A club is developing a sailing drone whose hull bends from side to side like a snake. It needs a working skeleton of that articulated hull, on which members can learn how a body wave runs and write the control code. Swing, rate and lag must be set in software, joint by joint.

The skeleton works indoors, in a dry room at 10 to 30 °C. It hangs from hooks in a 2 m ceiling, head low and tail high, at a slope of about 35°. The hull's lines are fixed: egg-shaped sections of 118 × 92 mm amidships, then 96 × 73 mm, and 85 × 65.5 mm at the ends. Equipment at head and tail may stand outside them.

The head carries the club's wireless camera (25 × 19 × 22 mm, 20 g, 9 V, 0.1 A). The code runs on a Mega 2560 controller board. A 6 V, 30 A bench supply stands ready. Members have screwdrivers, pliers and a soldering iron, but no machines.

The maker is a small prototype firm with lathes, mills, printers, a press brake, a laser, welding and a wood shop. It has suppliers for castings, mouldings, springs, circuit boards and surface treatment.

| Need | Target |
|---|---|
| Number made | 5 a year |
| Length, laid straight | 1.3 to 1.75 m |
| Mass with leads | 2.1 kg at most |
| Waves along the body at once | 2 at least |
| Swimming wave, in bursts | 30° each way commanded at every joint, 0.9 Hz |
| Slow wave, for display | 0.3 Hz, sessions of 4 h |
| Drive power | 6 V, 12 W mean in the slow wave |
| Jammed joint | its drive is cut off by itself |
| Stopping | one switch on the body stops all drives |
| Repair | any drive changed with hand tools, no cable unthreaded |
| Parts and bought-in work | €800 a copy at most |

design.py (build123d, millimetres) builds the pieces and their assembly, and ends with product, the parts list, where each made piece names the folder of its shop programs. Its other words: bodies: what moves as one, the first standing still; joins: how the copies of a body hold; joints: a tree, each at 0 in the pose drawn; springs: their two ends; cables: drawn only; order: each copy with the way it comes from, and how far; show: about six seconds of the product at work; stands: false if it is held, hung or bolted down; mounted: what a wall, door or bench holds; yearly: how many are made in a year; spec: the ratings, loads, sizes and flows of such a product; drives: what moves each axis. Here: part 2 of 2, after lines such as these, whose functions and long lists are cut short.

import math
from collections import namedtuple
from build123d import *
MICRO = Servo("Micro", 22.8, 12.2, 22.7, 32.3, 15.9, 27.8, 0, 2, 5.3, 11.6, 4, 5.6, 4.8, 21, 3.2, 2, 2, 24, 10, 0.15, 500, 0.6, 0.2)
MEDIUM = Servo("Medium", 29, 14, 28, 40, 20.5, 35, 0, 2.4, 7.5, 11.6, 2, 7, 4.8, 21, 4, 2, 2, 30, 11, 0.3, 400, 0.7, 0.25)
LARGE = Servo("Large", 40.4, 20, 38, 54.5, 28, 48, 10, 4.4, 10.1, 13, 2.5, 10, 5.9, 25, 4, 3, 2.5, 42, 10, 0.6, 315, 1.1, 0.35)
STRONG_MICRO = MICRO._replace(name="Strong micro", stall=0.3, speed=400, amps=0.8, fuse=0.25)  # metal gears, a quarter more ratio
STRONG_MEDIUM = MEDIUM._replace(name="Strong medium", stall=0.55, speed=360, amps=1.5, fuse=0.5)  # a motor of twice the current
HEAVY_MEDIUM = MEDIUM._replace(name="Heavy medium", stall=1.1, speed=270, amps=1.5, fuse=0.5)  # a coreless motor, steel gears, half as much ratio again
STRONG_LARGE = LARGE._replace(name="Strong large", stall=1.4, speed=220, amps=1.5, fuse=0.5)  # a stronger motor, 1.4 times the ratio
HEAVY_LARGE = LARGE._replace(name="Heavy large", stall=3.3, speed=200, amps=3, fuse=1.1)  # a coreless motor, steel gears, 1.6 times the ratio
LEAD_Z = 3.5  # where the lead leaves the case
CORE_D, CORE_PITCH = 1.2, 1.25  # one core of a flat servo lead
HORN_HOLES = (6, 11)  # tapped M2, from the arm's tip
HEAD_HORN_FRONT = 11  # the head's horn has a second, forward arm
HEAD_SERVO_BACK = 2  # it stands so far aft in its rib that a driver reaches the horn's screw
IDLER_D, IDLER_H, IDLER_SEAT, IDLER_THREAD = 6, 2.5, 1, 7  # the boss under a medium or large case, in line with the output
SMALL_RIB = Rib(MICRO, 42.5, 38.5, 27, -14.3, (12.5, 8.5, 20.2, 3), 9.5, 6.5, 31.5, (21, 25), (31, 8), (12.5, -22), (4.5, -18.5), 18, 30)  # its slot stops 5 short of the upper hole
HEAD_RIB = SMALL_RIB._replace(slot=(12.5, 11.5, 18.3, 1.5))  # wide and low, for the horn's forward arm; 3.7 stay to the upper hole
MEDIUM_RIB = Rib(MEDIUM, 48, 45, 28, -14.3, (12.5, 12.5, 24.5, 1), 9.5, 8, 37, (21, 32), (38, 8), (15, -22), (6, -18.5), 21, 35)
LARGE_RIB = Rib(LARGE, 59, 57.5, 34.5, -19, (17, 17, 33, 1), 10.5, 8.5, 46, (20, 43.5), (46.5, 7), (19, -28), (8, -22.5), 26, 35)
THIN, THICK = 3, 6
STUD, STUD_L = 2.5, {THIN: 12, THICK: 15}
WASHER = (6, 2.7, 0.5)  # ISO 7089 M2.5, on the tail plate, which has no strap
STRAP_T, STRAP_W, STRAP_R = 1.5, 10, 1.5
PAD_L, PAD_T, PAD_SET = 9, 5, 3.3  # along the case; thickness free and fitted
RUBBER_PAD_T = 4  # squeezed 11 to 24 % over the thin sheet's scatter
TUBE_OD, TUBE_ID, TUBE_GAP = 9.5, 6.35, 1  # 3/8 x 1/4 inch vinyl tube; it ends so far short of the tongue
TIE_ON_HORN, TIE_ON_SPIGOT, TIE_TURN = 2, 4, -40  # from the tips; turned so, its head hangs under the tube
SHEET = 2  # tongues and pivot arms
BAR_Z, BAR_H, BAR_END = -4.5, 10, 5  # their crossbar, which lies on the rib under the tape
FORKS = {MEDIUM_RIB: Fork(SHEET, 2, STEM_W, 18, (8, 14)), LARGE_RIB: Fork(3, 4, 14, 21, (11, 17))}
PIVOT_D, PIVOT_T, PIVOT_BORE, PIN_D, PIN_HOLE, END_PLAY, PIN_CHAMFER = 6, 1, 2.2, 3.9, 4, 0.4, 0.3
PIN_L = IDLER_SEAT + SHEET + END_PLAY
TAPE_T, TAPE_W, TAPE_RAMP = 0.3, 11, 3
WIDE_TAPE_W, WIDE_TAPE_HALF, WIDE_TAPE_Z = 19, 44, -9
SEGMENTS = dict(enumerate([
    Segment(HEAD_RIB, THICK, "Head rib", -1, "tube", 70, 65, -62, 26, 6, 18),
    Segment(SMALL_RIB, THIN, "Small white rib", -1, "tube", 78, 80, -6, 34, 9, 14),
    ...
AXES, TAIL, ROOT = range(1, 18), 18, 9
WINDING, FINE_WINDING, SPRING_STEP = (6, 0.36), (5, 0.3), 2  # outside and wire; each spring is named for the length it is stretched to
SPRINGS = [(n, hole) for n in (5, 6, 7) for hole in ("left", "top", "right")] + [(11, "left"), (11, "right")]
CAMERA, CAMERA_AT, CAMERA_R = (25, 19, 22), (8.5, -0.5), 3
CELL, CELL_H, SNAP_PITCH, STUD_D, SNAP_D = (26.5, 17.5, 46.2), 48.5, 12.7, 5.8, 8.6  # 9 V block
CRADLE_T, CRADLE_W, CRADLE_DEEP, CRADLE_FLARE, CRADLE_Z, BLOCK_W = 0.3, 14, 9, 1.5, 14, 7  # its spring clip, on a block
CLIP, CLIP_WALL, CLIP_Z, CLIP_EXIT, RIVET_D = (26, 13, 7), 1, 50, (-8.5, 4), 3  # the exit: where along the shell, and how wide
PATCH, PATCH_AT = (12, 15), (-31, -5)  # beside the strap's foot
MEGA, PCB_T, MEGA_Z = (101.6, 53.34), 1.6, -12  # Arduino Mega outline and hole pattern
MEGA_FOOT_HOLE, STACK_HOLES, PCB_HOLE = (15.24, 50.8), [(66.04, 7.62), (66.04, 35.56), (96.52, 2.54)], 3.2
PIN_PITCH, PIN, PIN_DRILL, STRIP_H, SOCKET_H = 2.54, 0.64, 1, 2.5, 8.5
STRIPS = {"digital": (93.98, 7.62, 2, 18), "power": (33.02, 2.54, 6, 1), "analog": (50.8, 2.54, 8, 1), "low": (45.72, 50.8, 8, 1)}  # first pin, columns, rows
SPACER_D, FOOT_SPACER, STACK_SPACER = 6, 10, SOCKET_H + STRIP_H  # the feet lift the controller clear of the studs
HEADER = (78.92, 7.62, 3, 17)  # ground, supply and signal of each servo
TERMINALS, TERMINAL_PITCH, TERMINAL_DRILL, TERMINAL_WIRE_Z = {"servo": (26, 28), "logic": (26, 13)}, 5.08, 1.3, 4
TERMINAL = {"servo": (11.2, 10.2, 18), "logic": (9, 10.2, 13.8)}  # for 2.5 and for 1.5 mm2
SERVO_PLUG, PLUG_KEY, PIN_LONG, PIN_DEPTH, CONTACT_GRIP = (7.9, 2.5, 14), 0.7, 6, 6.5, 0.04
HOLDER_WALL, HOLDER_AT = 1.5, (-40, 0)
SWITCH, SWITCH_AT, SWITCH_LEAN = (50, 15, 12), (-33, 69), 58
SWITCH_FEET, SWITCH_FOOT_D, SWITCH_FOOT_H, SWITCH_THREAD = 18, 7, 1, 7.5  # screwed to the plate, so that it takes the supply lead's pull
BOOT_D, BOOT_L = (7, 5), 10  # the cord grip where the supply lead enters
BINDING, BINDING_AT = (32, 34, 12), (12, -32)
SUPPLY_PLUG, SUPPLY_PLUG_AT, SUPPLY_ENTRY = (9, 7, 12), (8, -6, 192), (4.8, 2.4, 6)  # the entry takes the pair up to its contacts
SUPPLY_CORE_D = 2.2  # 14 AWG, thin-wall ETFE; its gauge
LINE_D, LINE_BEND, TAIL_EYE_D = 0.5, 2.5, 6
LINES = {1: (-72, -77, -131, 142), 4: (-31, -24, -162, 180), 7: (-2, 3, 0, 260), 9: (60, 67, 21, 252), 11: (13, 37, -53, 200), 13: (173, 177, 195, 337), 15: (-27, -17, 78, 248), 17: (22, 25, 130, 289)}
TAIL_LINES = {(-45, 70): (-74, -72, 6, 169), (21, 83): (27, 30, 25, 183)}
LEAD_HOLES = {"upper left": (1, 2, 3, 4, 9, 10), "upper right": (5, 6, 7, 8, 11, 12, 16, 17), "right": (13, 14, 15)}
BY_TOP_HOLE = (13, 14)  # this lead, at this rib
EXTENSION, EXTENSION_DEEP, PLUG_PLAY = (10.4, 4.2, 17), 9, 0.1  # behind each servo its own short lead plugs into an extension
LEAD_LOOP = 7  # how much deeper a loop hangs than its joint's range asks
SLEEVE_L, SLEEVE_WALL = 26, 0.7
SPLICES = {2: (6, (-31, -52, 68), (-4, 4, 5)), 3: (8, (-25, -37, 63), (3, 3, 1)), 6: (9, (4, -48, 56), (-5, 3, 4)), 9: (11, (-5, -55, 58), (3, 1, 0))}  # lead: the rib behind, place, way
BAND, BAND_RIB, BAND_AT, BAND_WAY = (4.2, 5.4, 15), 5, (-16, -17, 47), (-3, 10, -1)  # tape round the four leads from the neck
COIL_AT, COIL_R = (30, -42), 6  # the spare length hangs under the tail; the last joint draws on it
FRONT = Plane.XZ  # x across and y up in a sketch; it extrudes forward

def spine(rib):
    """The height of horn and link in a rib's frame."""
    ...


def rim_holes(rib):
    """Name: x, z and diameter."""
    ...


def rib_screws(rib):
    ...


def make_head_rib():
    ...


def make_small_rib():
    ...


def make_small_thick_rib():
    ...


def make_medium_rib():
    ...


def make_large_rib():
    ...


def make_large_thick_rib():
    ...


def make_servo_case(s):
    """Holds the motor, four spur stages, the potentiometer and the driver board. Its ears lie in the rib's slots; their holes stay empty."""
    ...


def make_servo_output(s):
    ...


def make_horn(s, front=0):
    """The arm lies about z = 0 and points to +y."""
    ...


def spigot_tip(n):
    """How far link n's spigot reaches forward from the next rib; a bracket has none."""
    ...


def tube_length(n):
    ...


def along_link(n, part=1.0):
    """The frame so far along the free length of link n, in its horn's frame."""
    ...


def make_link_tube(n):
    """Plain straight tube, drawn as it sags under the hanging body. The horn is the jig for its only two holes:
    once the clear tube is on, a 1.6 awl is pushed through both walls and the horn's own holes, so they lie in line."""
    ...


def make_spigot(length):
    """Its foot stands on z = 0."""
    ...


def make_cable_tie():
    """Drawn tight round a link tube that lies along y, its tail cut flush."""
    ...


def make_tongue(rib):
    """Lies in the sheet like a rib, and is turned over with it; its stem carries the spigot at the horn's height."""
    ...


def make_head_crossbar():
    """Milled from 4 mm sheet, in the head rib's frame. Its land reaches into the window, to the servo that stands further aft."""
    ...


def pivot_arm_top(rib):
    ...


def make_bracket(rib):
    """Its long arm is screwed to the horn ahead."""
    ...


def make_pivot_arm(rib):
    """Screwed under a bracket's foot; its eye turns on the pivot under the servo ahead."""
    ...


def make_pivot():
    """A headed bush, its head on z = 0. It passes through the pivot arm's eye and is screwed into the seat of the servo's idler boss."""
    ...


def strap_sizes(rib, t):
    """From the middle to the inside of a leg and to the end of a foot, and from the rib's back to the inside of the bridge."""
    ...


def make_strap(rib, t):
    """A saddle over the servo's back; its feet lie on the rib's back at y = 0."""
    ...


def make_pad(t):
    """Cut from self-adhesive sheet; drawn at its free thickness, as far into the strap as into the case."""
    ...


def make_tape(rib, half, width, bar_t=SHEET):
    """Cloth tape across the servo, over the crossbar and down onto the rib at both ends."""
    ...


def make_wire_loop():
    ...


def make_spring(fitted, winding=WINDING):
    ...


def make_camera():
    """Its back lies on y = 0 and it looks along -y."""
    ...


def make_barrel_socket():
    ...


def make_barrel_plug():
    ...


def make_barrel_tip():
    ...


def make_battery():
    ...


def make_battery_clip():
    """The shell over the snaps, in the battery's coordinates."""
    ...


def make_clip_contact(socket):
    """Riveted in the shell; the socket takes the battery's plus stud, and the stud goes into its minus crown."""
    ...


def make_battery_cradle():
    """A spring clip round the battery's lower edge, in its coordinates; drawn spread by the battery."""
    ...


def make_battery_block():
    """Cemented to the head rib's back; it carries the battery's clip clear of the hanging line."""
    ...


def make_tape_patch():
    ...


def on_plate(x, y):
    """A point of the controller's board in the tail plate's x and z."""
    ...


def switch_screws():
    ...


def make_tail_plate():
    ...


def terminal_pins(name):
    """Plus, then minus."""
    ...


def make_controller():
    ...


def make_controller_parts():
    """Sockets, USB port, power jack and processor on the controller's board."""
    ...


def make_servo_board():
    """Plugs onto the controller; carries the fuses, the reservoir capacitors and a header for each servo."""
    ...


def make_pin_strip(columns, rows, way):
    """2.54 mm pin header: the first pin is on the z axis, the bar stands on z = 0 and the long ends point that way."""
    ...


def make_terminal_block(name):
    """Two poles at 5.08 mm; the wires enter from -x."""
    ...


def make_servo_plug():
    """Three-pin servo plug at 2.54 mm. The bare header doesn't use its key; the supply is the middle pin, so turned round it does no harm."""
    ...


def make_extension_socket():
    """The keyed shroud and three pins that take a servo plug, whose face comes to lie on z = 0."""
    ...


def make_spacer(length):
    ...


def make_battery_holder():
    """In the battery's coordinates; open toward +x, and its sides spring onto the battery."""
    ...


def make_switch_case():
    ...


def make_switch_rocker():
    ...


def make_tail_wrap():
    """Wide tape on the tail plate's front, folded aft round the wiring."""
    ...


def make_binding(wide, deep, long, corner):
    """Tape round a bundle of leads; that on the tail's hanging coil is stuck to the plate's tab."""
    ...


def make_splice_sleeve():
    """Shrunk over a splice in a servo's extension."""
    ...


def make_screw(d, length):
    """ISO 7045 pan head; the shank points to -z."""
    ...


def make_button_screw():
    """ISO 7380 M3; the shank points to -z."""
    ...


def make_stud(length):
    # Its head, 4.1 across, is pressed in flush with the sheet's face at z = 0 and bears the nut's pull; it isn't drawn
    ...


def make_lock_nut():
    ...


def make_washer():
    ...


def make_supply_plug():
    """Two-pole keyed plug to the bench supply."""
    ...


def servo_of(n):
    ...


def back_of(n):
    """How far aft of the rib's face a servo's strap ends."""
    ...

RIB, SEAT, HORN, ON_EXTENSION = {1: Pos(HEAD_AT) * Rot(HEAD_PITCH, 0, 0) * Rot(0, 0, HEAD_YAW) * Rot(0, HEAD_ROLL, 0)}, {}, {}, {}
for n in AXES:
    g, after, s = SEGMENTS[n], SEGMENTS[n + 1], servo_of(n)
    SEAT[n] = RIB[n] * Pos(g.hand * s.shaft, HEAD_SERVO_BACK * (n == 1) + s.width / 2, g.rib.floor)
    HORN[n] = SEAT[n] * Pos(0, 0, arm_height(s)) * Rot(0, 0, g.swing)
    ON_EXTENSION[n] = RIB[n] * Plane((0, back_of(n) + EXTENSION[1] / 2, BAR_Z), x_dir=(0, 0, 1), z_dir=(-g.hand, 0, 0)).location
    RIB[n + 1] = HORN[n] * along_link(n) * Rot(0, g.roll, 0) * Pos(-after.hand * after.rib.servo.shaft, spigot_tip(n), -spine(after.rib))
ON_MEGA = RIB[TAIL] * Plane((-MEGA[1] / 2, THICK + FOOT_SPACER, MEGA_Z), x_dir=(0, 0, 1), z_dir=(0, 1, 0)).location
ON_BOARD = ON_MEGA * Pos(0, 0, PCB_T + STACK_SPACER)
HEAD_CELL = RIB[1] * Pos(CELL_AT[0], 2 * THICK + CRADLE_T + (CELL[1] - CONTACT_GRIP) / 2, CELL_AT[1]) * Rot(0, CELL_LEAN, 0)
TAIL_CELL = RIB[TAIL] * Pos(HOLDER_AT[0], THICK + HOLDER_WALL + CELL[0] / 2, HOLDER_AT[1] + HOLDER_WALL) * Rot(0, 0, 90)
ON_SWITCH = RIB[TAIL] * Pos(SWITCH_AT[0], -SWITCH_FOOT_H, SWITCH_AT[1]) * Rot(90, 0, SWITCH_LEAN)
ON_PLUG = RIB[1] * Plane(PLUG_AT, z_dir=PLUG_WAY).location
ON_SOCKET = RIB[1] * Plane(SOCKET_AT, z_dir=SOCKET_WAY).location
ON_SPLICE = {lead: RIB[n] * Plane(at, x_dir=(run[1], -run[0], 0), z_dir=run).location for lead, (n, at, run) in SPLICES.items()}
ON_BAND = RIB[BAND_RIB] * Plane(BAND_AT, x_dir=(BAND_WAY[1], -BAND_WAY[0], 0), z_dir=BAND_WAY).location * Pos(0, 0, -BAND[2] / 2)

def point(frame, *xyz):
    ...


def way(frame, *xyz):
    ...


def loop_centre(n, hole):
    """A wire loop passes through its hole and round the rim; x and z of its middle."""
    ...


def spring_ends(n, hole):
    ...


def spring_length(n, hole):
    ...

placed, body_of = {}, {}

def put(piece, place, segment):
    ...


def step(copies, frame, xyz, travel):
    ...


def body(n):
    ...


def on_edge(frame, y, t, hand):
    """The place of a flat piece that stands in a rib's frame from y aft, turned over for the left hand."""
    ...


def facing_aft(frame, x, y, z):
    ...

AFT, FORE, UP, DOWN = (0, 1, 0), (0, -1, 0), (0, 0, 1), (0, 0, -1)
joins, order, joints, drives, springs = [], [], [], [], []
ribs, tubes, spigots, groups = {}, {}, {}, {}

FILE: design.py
for n, g in SEGMENTS.items():
    frame, s = RIB[n], g.rib.servo
    ribs[n] = put(g.piece, on_edge(frame, 0, g.t, g.hand), n)
    steps = groups[n] = [{"put": [ribs[n]]}]
    ahead = SEGMENTS.get(n - 1)
    kind = ahead.link if ahead else None
    bar_t = FORKS[g.rib].t if kind == "bracket" else SHEET
    if kind == "tube":
        link = put(f"{s.name} tongue", on_edge(frame, -SHEET, SHEET, g.hand), n)
    elif kind == "bracket":
        link = put(f"{s.name} bracket", frame, n)
    else:
        link = head_bar = put("Head crossbar", frame, n)
    studs = [put(f"Clinch stud M2.5x{STUD_L[g.t]}", facing_aft(frame, x, -bar_t, z), n) for x, z in rib_screws(g.rib)]
    fitted = [{"put": [link]}, step(studs, frame, FORE, STUD_L[g.t] + 1)]
    joins += [[stud, link, "press"] for stud in studs]
    if kind == "tube":
        eye = facing_aft(frame, g.hand * s.shaft, 0, spine(g.rib))
        spigots[n - 1] = put(f"Spigot {ahead.spigot}", eye * Pos(0, 0, -SHEET) * Rot(180, 0, 0), n)
        fitted += [step(spigots[n - 1], frame, FORE, 5), step(put("Patch-locked button screw M3x8", eye, n), frame, AFT, 10)]
    steps += [{"group": f"link {n}", "steps": fitted}, step(f"@link {n}", frame, FORE, STUD_L[g.t])]
    if n in AXES:
        unit = servo_of(n)
        case = put(f"{unit.name} servo case", SEAT[n] * Rot(0, 0, 0 if g.hand > 0 else 180), n)
        output = put(f"{unit.name} servo output", SEAT[n] * Rot(0, 0, g.swing), n + 1)
        horn = put("Head horn" if n == 1 else f"{s.name} horn", HORN[n], n + 1)
        servo = [{"put": [case, output]}]
        if g.link == "tube":
            screw = put("Patch-locked screw M3x6" if s is LARGE else "Patch-locked screw M2x5", HORN[n] * Pos(0, 0, s.arm_t / 2), n + 1)
            tube = tubes[n] = put(f"Link tube {n}", HORN[n], n + 1)
            screw_side = HORN[n] * Rot(0, 180 * (n == 1), 0)  # the head's go in from below, to pass under the battery
            tube_screws = [put("Tube screw M2x10", screw_side * Pos(0, s.reach - back, TUBE_OD / 2), n + 1) for back in HORN_HOLES]
            tie = put("Cable tie", HORN[n] * Pos(0, s.reach - TIE_ON_HORN) * Rot(0, TIE_TURN + 90 * (n == 1), 0), n + 1)
            pinned = [{"put": [horn]}, step(tube, HORN[n], AFT, s.reach - s.tube_start + 1), step(tube_screws, screw_side, UP, 12), {"put": [tie], "in_place": "tied"}]
            joins += [[tube, horn, "press"], [tie, tube, "clamp"]]
            servo += [{"group": f"horn {n}", "steps": pinned}, step(f"@horn {n}", frame, UP, 6), step(screw, frame, UP, 8)]
        else:
            servo.append(step(horn, frame, UP, 6))
        steps += [{"group": f"servo {n}", "steps": servo}, step(f"@servo {n}", frame, AFT, 25)]  # it stops on the crossbar
        carrier = put("Head strap" if n == 1 else f"{s.name} {'short ' * (g.t == THICK)}strap", frame * Pos(0, g.t, BAR_Z), n)
        case_back = s.width + HEAD_SERVO_BACK * (n == 1)
        pad_x = strap_sizes(g.rib, g.t)[0] - STRAP_R - PAD_L / 2
        pad, pad_t = ("Rubber pad", RUBBER_PAD_T) if g.link == "bracket" else ("Pad", PAD_T)
        pads = [put(pad, facing_aft(frame, side * pad_x, case_back + (PAD_SET - pad_t) / 2, BAR_Z), n) for side in (-1, 1)]
        steps += [{"group": f"strap {n}", "steps": [{"put": [carrier]}, step(pads, frame, FORE, 25)]}, step(f"@strap {n}", frame, AFT, 25)]
        joins += [[pad, carrier, "glue"] for pad in pads]
        centre, axis = point(HORN[n], 0, 0, 0), way(frame, *UP)
        turn = 1 if n >= ROOT else -1  # ahead of the middle, the servo's case is what swings
        joints.append({"name": f"yaw {n}", "type": "hinge", "on": body(n + (turn < 0)), "moves": body(n + (turn > 0)), "at": centre, "axis": [turn * v for v in axis], "range": [-g.span - g.swing, g.span - g.swing]})
        drives.append({"joint": f"yaw {n}", "by": [case, output], "rated": round(unit.stall / 3, 2), "peak": unit.stall, "speed": unit.speed, "brake": False})  # rated at a third of stall
    if n == TAIL:
        steps.append(step([put("Washer M2.5", facing_aft(frame, x, g.t, z), n) for x, z in rib_screws(g.rib)], frame, AFT, 10))
    nuts = [put("Lock nut M2.5", facing_aft(frame, x, g.t + (WASHER[2] if n == TAIL else STRAP_T), z), n) for x, z in rib_screws(g.rib)]  # 0.1 N m over the insert's drag, for the acrylic's sake
    steps.append(step(nuts, frame, AFT, 10))
    if n > 1:  # the head's camera lies where its tape would
        wide = g.rib is LARGE_RIB and g.t == THICK
        tape = put("Wide tape" if wide else "Bracket tape" if bar_t > SHEET else f"{s.name} tape", frame * Pos(0, 0, WIDE_TAPE_Z if wide else BAR_Z), n)
        steps.append(step(tape, frame, FORE, 10))
        joins += [[tape, ribs[n], "glue"], [tape, link, "glue"]]
    if n in AXES:
        socket, plug = put("Extension socket", ON_EXTENSION[n], n), put("Servo plug", ON_EXTENSION[n], n)
        steps += [step(socket, frame, AFT, 10), step(plug, ON_EXTENSION[n], UP, EXTENSION_DEEP + 1)]
        joins += [[socket, carrier, "glue"], [plug, socket, "press"]]

# The tail's electronics.
mega, mega_parts, board = put("Controller", ON_MEGA, TAIL), put("Controller parts", ON_MEGA, TAIL), put("Servo board", ON_BOARD, TAIL)
feet = [put("Spacer 10", ON_MEGA * Pos(x, y, -FOOT_SPACER), TAIL) for x, y in (*STACK_HOLES, MEGA_FOOT_HOLE)]
posts = [put("Spacer 11", ON_MEGA * Pos(x, y, PCB_T), TAIL) for x, y in STACK_HOLES]
foot_screw = put("Screw M2x16", ON_MEGA * Pos(*MEGA_FOOT_HOLE, PCB_T), TAIL)
stack_screws = [put("Screw M3x30", ON_BOARD * Pos(x, y, PCB_T), TAIL) for x, y in STACK_HOLES]
strips = [put(f"Pin strip {min(columns, rows)}x{max(columns, rows)}", ON_BOARD * Pos(x, y, 0), TAIL) for x, y, columns, rows in STRIPS.values()]
header = put("Servo header", ON_BOARD * Pos(*HEADER[:2], PCB_T), TAIL)
terminals = [put(piece, ON_BOARD * Pos(*TERMINALS[name], PCB_T), TAIL) for name, piece in (("servo", "Supply terminal block"), ("logic", "Terminal block"))]
ON_SERVO_PLUG = {n: ON_BOARD * Pos(HEADER[0] + PIN_PITCH, HEADER[1] + (len(AXES) - n) * PIN_PITCH, PCB_T + STRIP_H) for n in AXES}
plugs = [put("Servo plug", place, TAIL) for place in ON_SERVO_PLUG.values()]
holder, switch, rocker = put("Battery holder", TAIL_CELL, TAIL), put("Master switch case", ON_SWITCH, TAIL), put("Master switch rocker", ON_SWITCH, TAIL)
switch_fixings = [put("Screw M3x12", facing_aft(RIB[TAIL], x, THICK, z), TAIL) for x, z in switch_screws()]
tail_cell = put("Battery", TAIL_CELL, TAIL)
wrap = put("Tail wrap", RIB[TAIL], TAIL)
binding = put("Lead binding", RIB[TAIL] * Pos(BINDING_AT[0], THICK + TAPE_T + BINDING[1] / 2, BINDING_AT[1]), TAIL)
supply_plug = put("Supply plug", RIB[TAIL] * Pos(SUPPLY_PLUG_AT), TAIL)
joins += [[part, board, "solder"] for part in (header, *strips, *terminals)] + [[plug, header, "press"] for plug in plugs]  # the plugs' sprung contacts pull off by hand
joins += [[part, ribs[TAIL], "glue"] for part in (holder, wrap, binding)] + [[tail_cell, holder, "clamp"]]
groups[TAIL] += [
    step([switch, rocker], RIB[TAIL], FORE, 10), step(switch_fixings, RIB[TAIL], AFT, 15),
    step(feet, ON_MEGA, UP, 8), step([mega, mega_parts], ON_MEGA, UP, 10), step(foot_screw, ON_MEGA, UP, 18), step(posts, ON_MEGA, UP, 14),
    {"group": "servo board", "steps": [{"put": [board]}, step(strips, ON_BOARD, DOWN, 5), step([header, *terminals], ON_BOARD, UP, 5)]},
    step("@servo board", ON_BOARD, UP, 12), step(stack_screws, ON_BOARD, UP, 32), step(holder, ON_BOARD, UP, 35), step(tail_cell, ON_BOARD, UP, 30),
]

# The head's camera and battery.
camera = put("Camera", RIB[1] * Pos(CAMERA_AT[0], -SHEET, CAMERA_AT[1]), 1)  # on the crossbar
block = put("Battery block", HEAD_CELL * Pos((CELL[0] - BLOCK_W) / 2, (CONTACT_GRIP - CELL[1]) / 2 - CRADLE_T, CRADLE_Z) * FRONT.location, 1)
cradle, clip = put("Battery cradle", HEAD_CELL, 1), put("Battery clip", HEAD_CELL, 1)
head_cell = put("Battery", HEAD_CELL, 1)
contacts = [put(piece, HEAD_CELL * Pos(side * SNAP_PITCH / 2, 0), 1) for piece, side in (("Plus contact", 1), ("Minus contact", -1))]
patch = put("Tape patch", RIB[1] * Pos(PATCH_AT[0], THICK + TAPE_T / 2, PATCH_AT[1]), 1)
barrel_plug, barrel_socket = [put("Barrel plug grip", ON_PLUG, 1), put("Barrel plug tip", ON_PLUG, 1)], put("Barrel socket", ON_SOCKET, 1)
joins += [[camera, head_bar, "glue"], [block, ribs[1], "glue"], [cradle, block, "glue"], [head_cell, cradle, "clamp"], [patch, ribs[1], "glue"]]
joins += [[contact, head_cell, "press"] for contact in contacts]  # sprung snaps, pulled off by hand
groups[1] += [step(camera, RIB[1], FORE, 10), step([block, patch], RIB[1], AFT, 10), step(cradle, RIB[1], AFT, 10), step(head_cell, HEAD_CELL, (-1, 0, 0), 15), step([clip, *contacts], HEAD_CELL, UP, 6)]

# Each segment is built on the bench, then joined to the one ahead.
for n, g in SEGMENTS.items():
    order.append({"group": body(n), "steps": groups[n]})
    if n == 1:
        order.append({"put": ["@head"]})
    elif SEGMENTS[n - 1].link == "tube":
        tie = put("Cable tie", HORN[n - 1] * along_link(n - 1) * Pos(0, TIE_ON_SPIGOT) * Rot(0, TIE_TURN, 0), n)
        joins += [[tubes[n - 1], spigots[n - 1], "press"], [tie, tubes[n - 1], "clamp"]]  # the tube is warmed to go on
        order += [step("@" + body(n), RIB[n], AFT, spigot_tip(n - 1)), {"put": [tie], "in_place": "tied"}]
    else:
        s, fork = g.rib.servo, FORKS[g.rib]
        top = HORN[n - 1] * Pos(0, 0, s.arm_t / 2 + fork.t)
        centre_size, arm_size = ("M3x10", "M2x8") if s is LARGE else ("M2x8", "M2x5")
        screws = [put(f"Patch-locked screw {centre_size}", top, n)] + [put(f"Patch-locked screw {arm_size}", top * Pos(0, s.reach - back), n) for back in HORN_HOLES]
        under = RIB[n] * Pos(0, 0, pivot_arm_top(g.rib) - SHEET)
        arm, arm_screws = put(f"{s.name} pivot arm", under, n), [put("Patch-locked screw M2x5", under * Pos(s.shaft, -y) * Rot(180, 0, 0), n) for y in fork.screws]
        pivot_head = SEAT[n - 1] * Pos(0, 0, IDLER_SEAT - IDLER_H - PIN_L - PIVOT_T)
        pivot, pivot_screw = put("Pivot", pivot_head, n - 1), put("Patch-locked screw M2x10", pivot_head * Rot(180, 0, 0), n - 1)
        order += [step("@" + body(n), RIB[n], AFT, 35), step(screws, RIB[n], UP, 10), step(arm, RIB[n], DOWN, 10), step(arm_screws, RIB[n], DOWN, 10),
                  step(pivot, RIB[n], DOWN, 10), step(pivot_screw, RIB[n], DOWN, 15)]  # the arm's screws are tightened last, once the pivot has centred its eye

# Wire loops and springs.
for n, hole in sorted({(k, hole) for n, hole in SPRINGS for k in (n, n + 1)}):
    x, z = loop_centre(n, hole)
    loop = put("Wire loop", RIB[n] * Pos(x, SEGMENTS[n].t / 2, z) * Rot(0, 90 * (hole == "top"), 0), n)
    joins.append([loop, ribs[n], "tie"])
    order.append({"put": [loop], "in_place": "tied"})  # twisted shut, and free to slide round the rim
for n, hole in SPRINGS:
    (front, back), fitted = spring_ends(n, hole), spring_length(n, hole)
    axis = (back - front).normalized()
    place = Plane((front + back - axis * fitted) / 2, z_dir=axis).location
    spring = put(f"{hole.title()} spring at {fitted}", place, n + 1)
    springs.append({"copy": spring, "from": [body(n), point(place, 0, 0, 0)], "to": [body(n + 1), point(place, 0, 0, fitted)]})
    order.append(step(spring, RIB[n], {"left": (-1, 0, 0), "top": UP, "right": (1, 0, 0)}[hole], 15))  # hooked into both loops; the hooks aren't drawn
# Plugs and sleeves come on their leads, which hold them, and the tapes are wound on; each is put straight in
order += [step(plugs[0::2], ON_BOARD, UP, 10), step(plugs[1::2], ON_BOARD, UP, 16), step(wrap, RIB[TAIL], FORE, 10), step(binding, RIB[TAIL], AFT, 10),
          step(barrel_plug, ON_PLUG, DOWN, 10), step([barrel_socket, supply_plug], ON_SOCKET, UP, 10)]
order += [step(put("Splice sleeve", ON_SPLICE[lead], n), RIB[n], UP, 15) for lead, (n, _, _) in SPLICES.items()]
order.append(step(put("Lead band", ON_BAND, BAND_RIB), RIB[BAND_RIB], UP, 15))


def via(n, xyz, heading, frame=None):
    """A point of a cable on segment n, with the way it runs there."""
    frame = frame or RIB[n]
    return [body(n), point(frame, *xyz), way(frame, *heading)]


def slack_loop(n, start, end, toward, less=0):
    """The middle of a loop over joint n that is long enough for the joint's whole range."""
    g, start, end = SEGMENTS[n], Vector(start), Vector(end)
    on_horn = point(HORN[n].inverse(), *end)
    longest = max((Vector(point(HORN[n] * Rot(0, 0, turn - g.swing), *on_horn)) - start).length for turn in range(-g.span, g.span + 1, 5))
    run, aside = (end - start).normalized(), Vector(way(RIB[n + 1], *toward))
    sag = LEAD_LOOP + math.sqrt(max(0, longest**2 - (end - start).length ** 2)) / 2
    return [body(n + 1), list((start + end) / 2 + (aside - run * aside.dot(run)).normalized() * (sag - less)), list(run)]


def servo_core(n, k):
    """Core k (-1, 0 or 1) of servo n's own lead: out of the case, round its back and into its plug."""
    g, s, across = SEGMENTS[n], servo_of(n), k * CORE_PITCH
    end, y, z = s.length / 2, s.width / 2 + HEAD_SERVO_BACK * (n == 1), g.rib.floor + LEAD_Z
    behind = back_of(n)
    return [via(n, (g.hand * end, y - g.hand * across, z), (g.hand, 0.5 * (g.t == THICK and g.rib.servo is MICRO), 0)), via(n, (g.hand * (end + 6) + across, behind + 1, z - 1), AFT),
            via(n, (0, behind + 8 + g.hand * across, z - 2), (-g.hand, 0, 0)), via(n, (-g.hand * (SERVO_PLUG[2] + 6), behind + 5 + g.hand * across, (z + BAR_Z) / 2 - 1), (0, -0.6, 1)),
            via(n, (k * PIN_PITCH, 0, SERVO_PLUG[2]), DOWN, ON_EXTENSION[n])]


def lead_core(n, k):
    """Core k of servo n's extension: from its socket through every rib behind it to its plug on the servo board."""
    g, hole = SEGMENTS[n], next(name for name, leads in LEAD_HOLES.items() if n in leads)
    mates, across = LEAD_HOLES[hole], k * CORE_PITCH
    layer = ((len([m for m in mates if m < 17]) - 1) / 2 - mates.index(n)) * CORE_PITCH
    s, out = g.rib.servo, -1 if hole == "upper left" else 1
    x = g.hand * s.length / 2
    path = [via(n, (k * PIN_PITCH, 0, EXTENSION_DEEP - EXTENSION[2]), DOWN, ON_EXTENSION[n]), via(n, (x + g.hand * 9 + across, back_of(n) + 10, BAR_Z + 2), (0, 1, 0.6))]
    droop = lambda m: (out * (0.6 if out == SEGMENTS[m].hand else 0.15), 0, -1)
    for m in range(n + 1, TAIL):
        by_top = (n, m) == BY_TOP_HOLE
        hx, hz, _ = rim_holes(SEGMENTS[m].rib)["top" if by_top else hole]
        here = Vector(hx + across, 0, hz + layer)
        band = [via(m, (across, (n - BAND_RIB / 2) * CORE_PITCH, z), UP, ON_BAND) for z in (0, BAND[2])] if m == BAND_RIB else []
        goal = band[0][1] if band else point(RIB[m], *here)
        if n in SPLICES and SPLICES[n][0] == m:
            path += [via(m, (across, 0, end * SLEEVE_L / 2), UP, ON_SPLICE[n]) for end in (-1, 1)]
        elif m > n + 1:
            path.append(slack_loop(m - 1, path[-1][1], goal, UP if (n, m - 1) == BY_TOP_HOLE else droop(m - 1), layer))
        elif out == g.hand:
            room_below = g.span < 85 and not (s is LARGE and g.pitch < 80)
            toward = (0.15 * out, 0, 1) if by_top else (0.3 * out, 0, -1) if room_below else (-0.15 * out, 0, 1)  # within the ribs' outline
            path.append(slack_loop(n, path[-1][1], goal, toward))
        else:  # over the link to the other side
            path.append(via(m, (x + g.hand * 8 + across, -g.pitch / 2, g.rib.top_z + 2), (out - g.hand, 1.2, 0.5)))
        path += band + [via(m, here + Vector(0, y, 0), AFT) for y in ((0, THICK) if SEGMENTS[m].t == THICK else (THIN / 2,))]
    plug_x, plug_z = on_plate(HEADER[0] + (1 + k) * PIN_PITCH, HEADER[1] + (len(AXES) - n) * PIN_PITCH)
    plug_y = THICK + FOOT_SPACER + 2 * PCB_T + STACK_SPACER + STRIP_H + SERVO_PLUG[2]
    if out < 0:  # up the plate's front under the wrap, and over its top
        x = 10 - 3.2 * CORE_PITCH * mates.index(n) + across
        foot = via(TAIL, (x + 2, -3.5, 30), (0, 0.7, 1))
        path += [slack_loop(TAIL - 1, path[-1][1], foot[1], (1, 0, 1)), foot, via(TAIL, (x, -2.5, 42), UP), via(TAIL, (x, -2.5, 84), UP), via(TAIL, ((x + plug_x) / 2, 20, 97), AFT),
                 via(TAIL, (plug_x, plug_y + 10 + across, 80), (0, 0, -1))]
    else:  # down to the hanging coil, and up behind the boards
        place = [m for m in AXES if m not in LEAD_HOLES["upper left"]].index(n)
        r, y = COIL_R + (3 * (place % 4) + 1 + k) * CORE_PITCH, 30 + 2 * (place // 4)
        cx, cz = COIL_AT
        path += [via(TAIL, (cx + r + 8, y - 52, 8), (-0.1, 0.8, -1)), via(TAIL, (cx + r + 4, y - 14, cz + 6), (-0.1, 0.4, -1)), via(TAIL, (cx, y - 6, cz - r), (-1, 0.2, 0)), via(TAIL, (cx - r, y, cz + 6), UP),
                 via(TAIL, (cx - r, y + 1, -18), (0, 0.2, 1)), via(TAIL, ((cx - r + plug_x) / 2, y + 23, 16), (0, 0.1, 1)), via(TAIL, (plug_x, plug_y + 10 + across, 58), UP)]
    return path + [via(TAIL, (plug_x, plug_y, plug_z), FORE)]

def hanging_line(n, hole, rim, strands):
    """One wire that bears on the top of a hole, both ends going up past the rim."""
    t, (x, z, d), (first, second, aft, up) = SEGMENTS[n].t, hole, strands
    eye, seat = Vector(point(RIB[n], x, t / 2, z)), z + d / 2 - LINE_D
    x += 2 * LINE_D  # beside a spring's loop
    ends = []
    for across, face, down in ((first, 0, 1), (second, t, -1)):
        y = face - down * LINE_BEND
        top, near = eye + Vector(across, aft, up), Vector(point(RIB[n], x, y, rim + 4))
        run = list((near - top).normalized() * down)
        ends.append([[body(ROOT), list(top), run], [body(n), list(near), run], via(n, (x, y, seat + LINE_BEND), (0, 0, -down)), via(n, (x, face, seat), AFT)])
    return ends[0] + ends[1][::-1]


def terminal_entry(name, pole):
    x, y = terminal_pins(name)[pole]
    return via(TAIL, (x - TERMINAL[name][0] / 2 + 2, y, PCB_T + TERMINAL_WIRE_Z), (1, 0, 0), ON_BOARD)


def cable(d, colour, through):
    return {"d": d, "finish": colour, "through": through}


# Supply rails:
#   6 V servo rail: bench supply overhead, limited to 24 A (2 A mean), by supply plug, thin-wall 14 AWG pair and master switch to terminal J1.
#     The master switch cuts every drive, and transistors Q1 to Q3 block a reversed supply. Three 10 A fuses, each with a suppressor
#     behind it, feed servos 1 to 7 (7.1 A stalled), 8 to 11 (9 A) and 12 to 17 (7.6 A). Each servo has a resettable fuse
#     of its own size, which trips at 0.4 to 2.2 A, some two thirds of its stall current, and so cuts a stalled servo off in seconds.
#     That fuse and the lead drop about 1 V at stall, which leaves the servo its 5 V.
#   9 V logic rail: the tail battery, 0.1 A, by a pair to terminal J2, then fuse F4, diode D3 and switch SW1 to the controller's VIN.
#   9 V camera rail: the head battery, 0.1 A, by clip, barrel plug and socket; pulling the plug switches it off.
# Servo n has its own driver and potentiometer inside. Its three-core lead takes ground, 6 V and the pulse from column n of
# header J3; the pulse comes from controller pin D(20 + 2 n), for servo 17 from D53. There are no brakes or fans.
# Header J8 takes a joystick, which is off the body and left out; without it the wave runs by itself.
# The leads are 24 AWG, those of servos 9 and 10 thin-wall 22 AWG. An extension's crimped contacts go through the ribs bare, and are then clicked into its plug
# A servo is changed by its plug, its strap's two nuts and its horn's screw or bracket; the extensions stay in the ribs.
RED, DARK = "#c2261f plastic", "#181818 plastic"
CORES = {False: ("#5a3018 plastic", "#c8401e plastic", "#ec8a2a plastic"), True: (DARK, "#8e221c plastic", "#d2b02c plastic")}
cables = [cable(CORE_D, CORES[n in (5, 6, 9)][k + 1], core(n, k)) for n in AXES for core in (servo_core, lead_core) for k in (-1, 0, 1)]
lines = [hanging_line(n, rim_holes(SEGMENTS[n].rib)["top"], SEGMENTS[n].rib.up, strands) for n, strands in LINES.items()]
lines += [hanging_line(TAIL, (x, z, TAIL_EYE_D), z + 9, strands) for (x, z), strands in TAIL_LINES.items()]
cables += [cable(LINE_D, "stainless steel", line) for line in lines]
cables.append(cable(3, "black rubber", [via(1, (CAMERA_AT[0] + CAMERA[0] / 2, -9, -7), (1, 0, -0.4)), via(1, (39, -4.5, -13), (1, 0, -0.1)), via(1, (0, 0, 0), UP, ON_SOCKET)]))
for pole, colour in enumerate((RED, DARK)):
    side = 1 - 2 * pole
    off = side * SUPPLY_CORE_D / 2
    cables += [
        cable(1.4, colour, [via(1, (side * SNAP_PITCH / 2, -0.7 * side, CLIP_Z + CLIP_WALL + 1), (-1, 0, 0) if side > 0 else (-0.7, 0, 1), HEAD_CELL), via(1, (CLIP_EXIT[0], -0.7 * side, CLIP_Z + CLIP[2] - 0.5), (-0.5, 0, 1), HEAD_CELL),
                            via(1, (34, -3, 66 + 0.7 * side), (1, -1.1, 0)), via(1, (50, -23, 66 + 0.7 * side), (1, -0.7, -0.1)), via(1, (0.7 * side, 0, 0), UP, ON_PLUG)]),
        cable(SUPPLY_CORE_D, colour, [*[via(TAIL, Vector(SUPPLY_PLUG_AT) + (off, 0, z), DOWN) for z in (SUPPLY_ENTRY[2], 0)], via(TAIL, (10 + off, -6, 160), DOWN), via(TAIL, (-7 + off, -6, 120), (-0.2, 0, -1)), via(TAIL, (SWITCH[0] / 2 + BOOT_L, -off, SWITCH[2] / 2), (-1, 0, 0), ON_SWITCH)]),
        cable(SUPPLY_CORE_D, colour, [via(TAIL, (-SWITCH[0] / 2, -off, SWITCH[2] / 2), (-1, 0, 0), ON_SWITCH), via(TAIL, (-44 + off, -5, 22), (0.2, 0, -1)), via(TAIL, (-38 + off, 3, -10), AFT), via(TAIL, (-25, 33, -9 - off), (1, 0.4, 0.2)), terminal_entry("servo", pole)]),
        cable(1.4, colour, [via(TAIL, (6 + side, 0, -HOLDER_WALL), (0, 0, -1), TAIL_CELL), via(TAIL, (-27, 36 + side, -8), (1, 0.3, 0.3)), terminal_entry("logic", pole)]),
    ]

if __name__ == "__main__":
    def copies(piece, shape):
        return [place * shape for place in placed[piece]]

    assembly = Compound(children=[
        *copies("Head rib", make_head_rib()),  # Head rib
        *copies("Small white rib", make_small_rib()),  # Small white rib
        *copies("Small clear rib", make_small_thick_rib()),  # Small clear rib
        *copies("Medium white rib", make_medium_rib()),  # Medium white rib
        *copies("Medium clear rib", make_medium_rib()),  # Medium clear rib
        *copies("Large clear rib", make_large_rib()),  # Large clear rib
        *copies("Thick clear rib", make_large_thick_rib()),  # Thick clear rib
        *copies("Thick white rib", make_large_thick_rib()),  # Thick white rib
        *copies("Micro servo case", make_servo_case(MICRO)),  # Micro servo case
        *copies("Micro servo output", make_servo_output(MICRO)),  # Micro servo output
        *copies("Strong micro servo case", make_servo_case(MICRO)),  # Strong micro servo case
        *copies("Strong micro servo output", make_servo_output(MICRO)),  # Strong micro servo output
        *copies("Medium servo case", make_servo_case(MEDIUM)),  # Medium servo case
        *copies("Medium servo output", make_servo_output(MEDIUM)),  # Medium servo output
        *copies("Strong medium servo case", make_servo_case(MEDIUM)),  # Strong medium servo case
        *copies("Strong medium servo output", make_servo_output(MEDIUM)),  # Strong medium servo output
        *copies("Heavy medium servo case", make_servo_case(MEDIUM)),  # Heavy medium servo case
        *copies("Heavy medium servo output", make_servo_output(MEDIUM)),  # Heavy medium servo output
        *copies("Large servo case", make_servo_case(LARGE)),  # Large servo case
        *copies("Large servo output", make_servo_output(LARGE)),  # Large servo output
        *copies("Strong large servo case", make_servo_case(LARGE)),  # Strong large servo case
        *copies("Strong large servo output", make_servo_output(LARGE)),  # Strong large servo output
        *copies("Heavy large servo case", make_servo_case(LARGE)),  # Heavy large servo case
        *copies("Heavy large servo output", make_servo_output(LARGE)),  # Heavy large servo output
        *copies("Head horn", make_horn(MICRO, HEAD_HORN_FRONT)),  # Head horn
        *copies("Micro horn", make_horn(MICRO)),  # Micro horn
        *copies("Medium horn", make_horn(MEDIUM)),  # Medium horn
        *copies("Large horn", make_horn(LARGE)),  # Large horn
        *copies("Link tube 1", make_link_tube(1)),  # Link tube 1
        *copies("Link tube 2", make_link_tube(2)),  # Link tube 2
        *copies("Link tube 3", make_link_tube(3)),  # Link tube 3
        *copies("Link tube 4", make_link_tube(4)),  # Link tube 4
        *copies("Link tube 5", make_link_tube(5)),  # Link tube 5
        *copies("Link tube 6", make_link_tube(6)),  # Link tube 6
        *copies("Link tube 7", make_link_tube(7)),  # Link tube 7
        *copies("Link tube 8", make_link_tube(8)),  # Link tube 8
        *copies("Link tube 11", make_link_tube(11)),  # Link tube 11
        *copies("Link tube 14", make_link_tube(14)),  # Link tube 14
        *copies("Link tube 15", make_link_tube(15)),  # Link tube 15
        *copies("Link tube 16", make_link_tube(16)),  # Link tube 16
        *copies("Link tube 17", make_link_tube(17)),  # Link tube 17
        *copies("Cable tie", make_cable_tie()),  # Cable tie
        *copies("Spigot 16", make_spigot(16)),  # Spigot 16
        *copies("Spigot 26", make_spigot(26)),  # Spigot 26
        *copies("Spigot 34", make_spigot(34)),  # Spigot 34
        *copies("Spigot 42", make_spigot(42)),  # Spigot 42
        *copies("Head crossbar", make_head_crossbar()),  # Head crossbar
        *copies("Micro tongue", make_tongue(SMALL_RIB)),  # Micro tongue
        *copies("Medium tongue", make_tongue(MEDIUM_RIB)),  # Medium tongue
        *copies("Large tongue", make_tongue(LARGE_RIB)),  # Large tongue
        *copies("Medium bracket", make_bracket(MEDIUM_RIB)),  # Medium bracket
        *copies("Large bracket", make_bracket(LARGE_RIB)),  # Large bracket
        *copies("Medium pivot arm", make_pivot_arm(MEDIUM_RIB)),  # Medium pivot arm
        *copies("Large pivot arm", make_pivot_arm(LARGE_RIB)),  # Large pivot arm
        *copies("Pivot", make_pivot()),  # Pivot
        *copies("Head strap", make_strap(HEAD_RIB, THICK - HEAD_SERVO_BACK)),  # Head strap
        *copies("Micro strap", make_strap(SMALL_RIB, THIN)),  # Micro strap
        *copies("Micro short strap", make_strap(SMALL_RIB, THICK)),  # Micro short strap
        *copies("Medium strap", make_strap(MEDIUM_RIB, THIN)),  # Medium strap
        *copies("Large strap", make_strap(LARGE_RIB, THIN)),  # Large strap
        *copies("Large short strap", make_strap(LARGE_RIB, THICK)),  # Large short strap
        *copies("Pad", make_pad(PAD_T)),  # Pad
        *copies("Rubber pad", make_pad(RUBBER_PAD_T)),  # Rubber pad
        *copies("Micro tape", make_tape(SMALL_RIB, SMALL_RIB.tape_half, TAPE_W)),  # Micro tape
        *copies("Medium tape", make_tape(MEDIUM_RIB, MEDIUM_RIB.tape_half, TAPE_W)),  # Medium tape
        *copies("Large tape", make_tape(LARGE_RIB, LARGE_RIB.tape_half, TAPE_W)),  # Large tape
        *copies("Bracket tape", make_tape(LARGE_RIB, LARGE_RIB.tape_half, TAPE_W, FORKS[LARGE_RIB].t)),  # Bracket tape
        *copies("Wide tape", make_tape(LARGE_RIB, WIDE_TAPE_HALF, WIDE_TAPE_W)),  # Wide tape
        *copies("Wire loop", make_wire_loop()),  # Wire loop
        *copies("Left spring at 50", make_spring(50, FINE_WINDING)),  # Left spring at 50
        *copies("Left spring at 70", make_spring(70)),  # Left spring at 70
        *copies("Left spring at 84", make_spring(84)),  # Left spring at 84
        *copies("Left spring at 86", make_spring(86)),  # Left spring at 86
        *copies("Right spring at 64", make_spring(64)),  # Right spring at 64
        *copies("Right spring at 72", make_spring(72)),  # Right spring at 72
        *copies("Right spring at 74", make_spring(74)),  # Right spring at 74
        *copies("Right spring at 84", make_spring(84)),  # Right spring at 84
        *copies("Top spring at 58", make_spring(58)),  # Top spring at 58
        *copies("Top spring at 74", make_spring(74)),  # Top spring at 74
        *copies("Top spring at 80", make_spring(80)),  # Top spring at 80
        *copies("Camera", make_camera()),  # Camera
        *copies("Barrel socket", make_barrel_socket()),  # Barrel socket
        *copies("Barrel plug grip", make_barrel_plug()),  # Barrel plug grip
        *copies("Barrel plug tip", make_barrel_tip()),  # Barrel plug tip
        *copies("Battery", make_battery()),  # Battery
        *copies("Battery clip", make_battery_clip()),  # Battery clip
        *copies("Plus contact", make_clip_contact(True)),  # Plus contact
        *copies("Minus contact", make_clip_contact(False)),  # Minus contact
        *copies("Battery block", make_battery_block()),  # Battery block
        *copies("Battery cradle", make_battery_cradle()),  # Battery cradle
        *copies("Tape patch", make_tape_patch()),  # Tape patch
        *copies("Tail plate", make_tail_plate()),  # Tail plate
        *copies("Controller", make_controller()),  # Controller
        *copies("Controller parts", make_controller_parts()),  # Controller parts
        *copies("Servo board", make_servo_board()),  # Servo board
        *copies("Servo header", make_pin_strip(*HEADER[2:], 1)),  # Servo header
        *copies("Pin strip 2x18", make_pin_strip(*STRIPS["digital"][2:], -1)),  # Pin strip 2x18
        *copies("Pin strip 1x6", make_pin_strip(*STRIPS["power"][2:], -1)),  # Pin strip 1x6
        *copies("Pin strip 1x8", make_pin_strip(*STRIPS["analog"][2:], -1)),  # Pin strip 1x8
        *copies("Supply terminal block", make_terminal_block("servo")),  # Supply terminal block
        *copies("Terminal block", make_terminal_block("logic")),  # Terminal block
        *copies("Servo plug", make_servo_plug()),  # Servo plug
        *copies("Extension socket", make_extension_socket()),  # Extension socket
        *copies("Spacer 10", make_spacer(FOOT_SPACER)),  # Spacer 10
        *copies("Spacer 11", make_spacer(STACK_SPACER)),  # Spacer 11
        *copies("Battery holder", make_battery_holder()),  # Battery holder
        *copies("Master switch case", make_switch_case()),  # Master switch case
        *copies("Master switch rocker", make_switch_rocker()),  # Master switch rocker
        *copies("Supply plug", make_supply_plug()),  # Supply plug
        *copies("Tail wrap", make_tail_wrap()),  # Tail wrap
        *copies("Lead binding", make_binding(*BINDING, 2)),  # Lead binding
        *copies("Lead band", make_binding(*BAND, CORE_D / 2)),  # Lead band
        *copies("Splice sleeve", make_splice_sleeve()),  # Splice sleeve
        *copies("Patch-locked screw M2x5", make_screw(2, 5)),  # Patch-locked screw M2x5
        *copies("Patch-locked screw M2x8", make_screw(2, 8)),  # Patch-locked screw M2x8
        *copies("Patch-locked screw M2x10", make_screw(2, 10)),  # Patch-locked screw M2x10
        *copies("Tube screw M2x10", make_screw(2, 10)),  # Tube screw M2x10
        *copies("Screw M2x16", make_screw(2, 16)),  # Screw M2x16
        *copies("Patch-locked screw M3x6", make_screw(3, 6)),  # Patch-locked screw M3x6
        *copies("Patch-locked screw M3x10", make_screw(3, 10)),  # Patch-locked screw M3x10
        *copies("Screw M3x12", make_screw(3, 12)),  # Screw M3x12
        *copies("Screw M3x30", make_screw(3, 30)),  # Screw M3x30
        *copies("Patch-locked button screw M3x8", make_button_screw()),  # Patch-locked button screw M3x8
        *copies("Clinch stud M2.5x12", make_stud(STUD_L[THIN])),  # Clinch stud M2.5x12
        *copies("Clinch stud M2.5x15", make_stud(STUD_L[THICK])),  # Clinch stud M2.5x15
        *copies("Lock nut M2.5", make_lock_nut()),  # Lock nut M2.5
        *copies("Washer M2.5", make_washer()),  # Washer M2.5
    ])


def made(folder, material, finish):
    return {"folder": folder, "material": material, "finish": finish}


def bought(name, material, finish, grams, **more):
    return {"bought": name, "material": material, "finish": finish, "grams": grams, **more}


def tapped(d, pitch, x, y, top, bottom):
    return {"male": False, "d": d, "pitch": pitch, "from": [x, y, top], "to": [x, y, bottom]}


def servo_pieces(s, kind, colour, grams, shaft=("brass", "brass")):
    name, top = f"hobby servo {kind}, with potentiometer, {grams} g, {s.stall} N m, 4.8 to 6 V {s.amps} A", s.height + s.collar_h + s.spline_h
    idler = {"threads": [tapped(2, 0.4, 0, 0, IDLER_SEAT - IDLER_H, IDLER_SEAT - IDLER_H + IDLER_THREAD)]} if s not in (MICRO, STRONG_MICRO) else {}
    return {
        f"{s.name} servo case": bought(name, "ABS", colour, grams - 1, **idler),
        f"{s.name} servo output": bought(name, *shaft, 1, threads=[tapped(s.screw, 0.5 if s.screw == 3 else 0.4, 0, 0, top, top - s.spline_h - 2)]),
    }


def horn_piece(s, kind, material, colour, grams):
    return bought(f"{kind} arm {s.reach} mm for a {s.teeth}-tooth spline", material, colour, grams, threads=[tapped(2, 0.4, 0, s.reach - back, s.arm_t / 2, -s.arm_t / 2) for back in HORN_HOLES])


WHITE, BLACK, ALLOY = "#efe9d8 plastic", "black plastic", "aluminium 5052-H32"
STEEL_SHAFT = ("alloy steel 42CrMo4", "steel")
FASTENERS = {"Screw": "ISO7045", "Tube screw": "ISO7045", "Patch-locked screw": "ISO7045", "Patch-locked button screw": "ISO7380", "Clinch stud": "STUD", "Lock nut": "ISO10511", "Washer": "ISO7089"}
pieces = {
    "Head rib": made("head_rib", "acrylic", "clear"),
    "Small white rib": made("small_rib", "acrylic", WHITE),
    "Small clear rib": made("small_thick_rib", "acrylic", "clear"),
    "Medium white rib": made("medium_rib", "acrylic", WHITE),
    "Medium clear rib": made("medium_rib", "acrylic", "clear"),
    "Large clear rib": made("large_rib", "acrylic", "clear"),
    "Thick clear rib": made("large_thick_rib", "acrylic", "clear"),
    "Thick white rib": made("large_thick_rib", "acrylic", WHITE),
    "Battery block": made("battery_block", "acrylic", "clear"),
    "Tail plate": made("tail_plate", "acrylic", "clear"),
    **{piece: made(piece.lower().replace(" ", "_"), ALLOY, "blackened aluminium") for piece in placed if piece.endswith(("crossbar", "tongue", "bracket", "pivot arm", "strap"))},
    **{piece: made(piece.lower().replace(" ", "_"), "aluminium 6061-T6", "aluminium") for piece in placed if piece.startswith("Spigot")},
    **{piece: made(piece.lower().replace(" ", "_"), "stainless steel 304", "stainless steel") for piece in placed if "spring" in piece},
    "Pad": made("pad", "foam", "black rubber"),
    "Rubber pad": made("rubber_pad", "rubber EPDM", "black rubber"),
    "Pivot": made("pivot", "brass C360", "brass"),
    "Servo board": made("servo_board", "FR4", "#17357a plastic"),
    **servo_pieces(MICRO, "micro, plastic gears", "#1c35b5 plastic", 9),
    **servo_pieces(STRONG_MICRO, "micro, metal gears, output in a ball bearing", "#1c35b5 plastic", 14),
    **servo_pieces(MEDIUM, "mini, metal gears, idler boss", BLACK, 20),
    **servo_pieces(STRONG_MEDIUM, "mini, high torque, steel gears, idler boss", BLACK, 25),
    **servo_pieces(HEAVY_MEDIUM, "mini, digital, coreless motor, steel gears, idler boss", BLACK, 28, STEEL_SHAFT),
    **servo_pieces(LARGE, "standard, metal gears, idler boss", BLACK, 45),
    **servo_pieces(STRONG_LARGE, "standard, high torque, metal gears, idler boss", BLACK, 55),
    **servo_pieces(HEAVY_LARGE, "standard, digital, coreless motor, steel gears, two ball bearings, idler boss", BLACK, 62, STEEL_SHAFT),
    "Head horn": horn_piece(MICRO, "double horn", "PA6", "white plastic", 0.6),
    "Micro horn": horn_piece(MICRO, "horn", "aluminium", "aluminium", 1),
    "Medium horn": horn_piece(MEDIUM, "horn", "aluminium", "aluminium", 1.3),
    "Large horn": horn_piece(LARGE, "horn", "aluminium", "#c0343c paint", 2.2),
    **{f"Link tube {n}": bought(f"vinyl tube 3/8 x 1/4 inch, Shore A 85, straight, cut to {tube_length(n)} mm", "PVC", "clear", round(0.048 * tube_length(n), 1), tube=TUBE_OD, flexible=True) for n in tubes},
    "Cable tie": bought("cable tie 2.5 x 100, nylon, 80 N", "PA6", "white plastic", 0.2, flexible=True),
    **{f"{size} tape": bought(f"cloth tape, {size.lower()} strip", "fabric", "#141414 paint", 0.3, flexible=True) for size in ("Micro", "Medium", "Large", "Bracket", "Wide")},
    "Tape patch": bought("duct tape, patch", "fabric", "#a9b0ab paint", 0.1, flexible=True),
    "Tail wrap": bought("duct tape 38 mm", "fabric", "#85817c paint", 1.2, flexible=True),
    "Lead binding": bought("insulating tape 15 mm", "PVC", "#1b2650 plastic", 0.5, flexible=True),
    "Lead band": bought("insulating tape 15 mm, on a cable", "PVC", BLACK, 0.1, flexible=True),
    "Splice sleeve": bought("heat-shrink sleeve 4.8 mm, on a cable", "PVC", BLACK, 0.2, flexible=True),
    "Battery cradle": bought("spring clip for a 9 V block, 12 N grip", "spring steel", "blackened steel", 1.3, flexible=True),
    "Wire loop": bought("tie wire 0.8 mm, twisted into a loop", "stainless steel 304", "stainless steel", 0.2, flexible=True),
    "Camera": bought("wireless mini camera 9 V 0.1 A", "ABS", BLACK, 20),
    "Barrel socket": bought("DC barrel socket 5.5 x 2.1, in-line", "PVC", BLACK, 4),
    "Barrel plug grip": bought("DC barrel plug 5.5 x 2.1", "PVC", BLACK, 2),
    "Barrel plug tip": bought("DC barrel plug 5.5 x 2.1", "brass", "nickel", 1.5),
    "Battery": bought("9 V lithium battery, 1.2 Ah, for 0.1 A continuous", "steel case with cells", "#333130 paint", 37),
    "Battery clip": bought("snap clip for a 9 V block, hard shell", "PVC", BLACK, 2),
    **{f"{pole} contact": bought("snap clip for a 9 V block, hard shell", "brass", "nickel", 0.5) for pole in ("Plus", "Minus")},
    "Battery holder": bought("clip holder for a 9 V block, with contacts and leads", "ABS", BLACK, 9),
    "Controller": bought("Arduino Mega 2560 controller module", "FR4", "#17357a paint", 20),
    "Controller parts": bought("Arduino Mega 2560 controller module", "PA6", BLACK, 17),
    "Servo header": bought("pin header 3x17, 2.54 mm pitch, 3 A a pin", "brass", BLACK, 3),
    **{f"Pin strip {size}": bought(f"pin header {size}, 2.54 mm pitch", "brass", BLACK, grams) for size, grams in (("2x18", 2), ("1x6", 0.4), ("1x8", 0.5))},
    "Supply terminal block": bought("terminal block, 2 poles, pcb 5.08 mm, 24 A", "PA6", "green plastic", 4),
    "Terminal block": bought("terminal block, 2 poles, pcb 5.08 mm, 17.5 A", "PA6", "green plastic", 3),
    "Servo plug": bought("three-pin servo plug, keyed, 3 A", "PA6", BLACK, 0.4),
    "Extension socket": bought("three-pin servo extension socket, keyed, 3 A", "PA6", BLACK, 0.7),
    "Spacer 10": bought("round spacer M3 x 10, bore 3.2, outside 6, nylon", "PA6", "white plastic", 0.2),
    "Spacer 11": bought("round spacer M3 x 11, bore 3.2, outside 6, nylon", "PA6", "white plastic", 0.3),
    "Master switch case": bought("surface rocker switch 12 V 25 A with cord grip", "ABS", BLACK, 13, threads=[tapped(3, 0.5, side * SWITCH_FEET / 2, 0, -SWITCH_FOOT_H, SWITCH_THREAD - SWITCH_FOOT_H) for side in (-1, 1)]),
    "Master switch rocker": bought("surface rocker switch 12 V 25 A with cord grip", "ABS", BLACK, 1),
    "Supply plug": bought("two-pole keyed power plug 30 A", "PA6", "white plastic", 2),
    **{piece: {"bought": f"{standard} {piece.split()[-1]}"} for kind, standard in FASTENERS.items() for piece in placed if piece.rsplit(" ", 1)[0] == kind},
}

# Each axis sways 36 mm to either side, so that it stays under its line; the sway eases off toward the middle rib, which hangs still.
SWAY, LAG, NOSE = 36, 0.9, 60
EASE = {6: 0.8, 7: 0.5, 8: 0, 9: 0, 10: 0.4, 11: 0.7, 12: 0.8, 13: 0.9}


def wave(phase):
    """Each joint turns by the difference of its two links' headings. The head, which hangs far over, comes back toward straight."""
    aside = [SWAY * EASE.get(n, 1) * math.sin(phase - LAG * n) for n in range(TAIL + 1)]
    heading = [math.degrees(math.asin((aside[n + 1] - aside[n]) / (SEGMENTS[n].pitch if n else NOSE))) for n in range(TAIL)]
    return {f"yaw {n}": round(heading[n - 1] - heading[n] - (n == 1) * 0.8 * SEGMENTS[n].swing) for n in AXES}


product = {
    "name": "Snake robot skeleton on hanging lines",
    "yearly": 5,
    "pieces": pieces,
    "bodies": {body(n): [name for name, at in body_of.items() if at == n] for n in (ROOT, *range(ROOT - 1, 0, -1), *range(ROOT + 1, TAIL + 1))},
    "joins": joins,
    "joints": joints[ROOT - 2::-1] + joints[ROOT - 1:],
    "drives": drives,
    "springs": springs,
    "cables": cables,
    "order": order,
    "show": [*({"move": wave(k * math.pi / 3), "seconds": 0.55} for k in range(10)), {"move": {f"yaw {n}": 0 for n in AXES}, "seconds": 0.8}],
    "stands": False,
    "mounted": [ribs[ROOT]],
    "spec": {"grams": 1600, "volts": 6, "watts": 12},
}
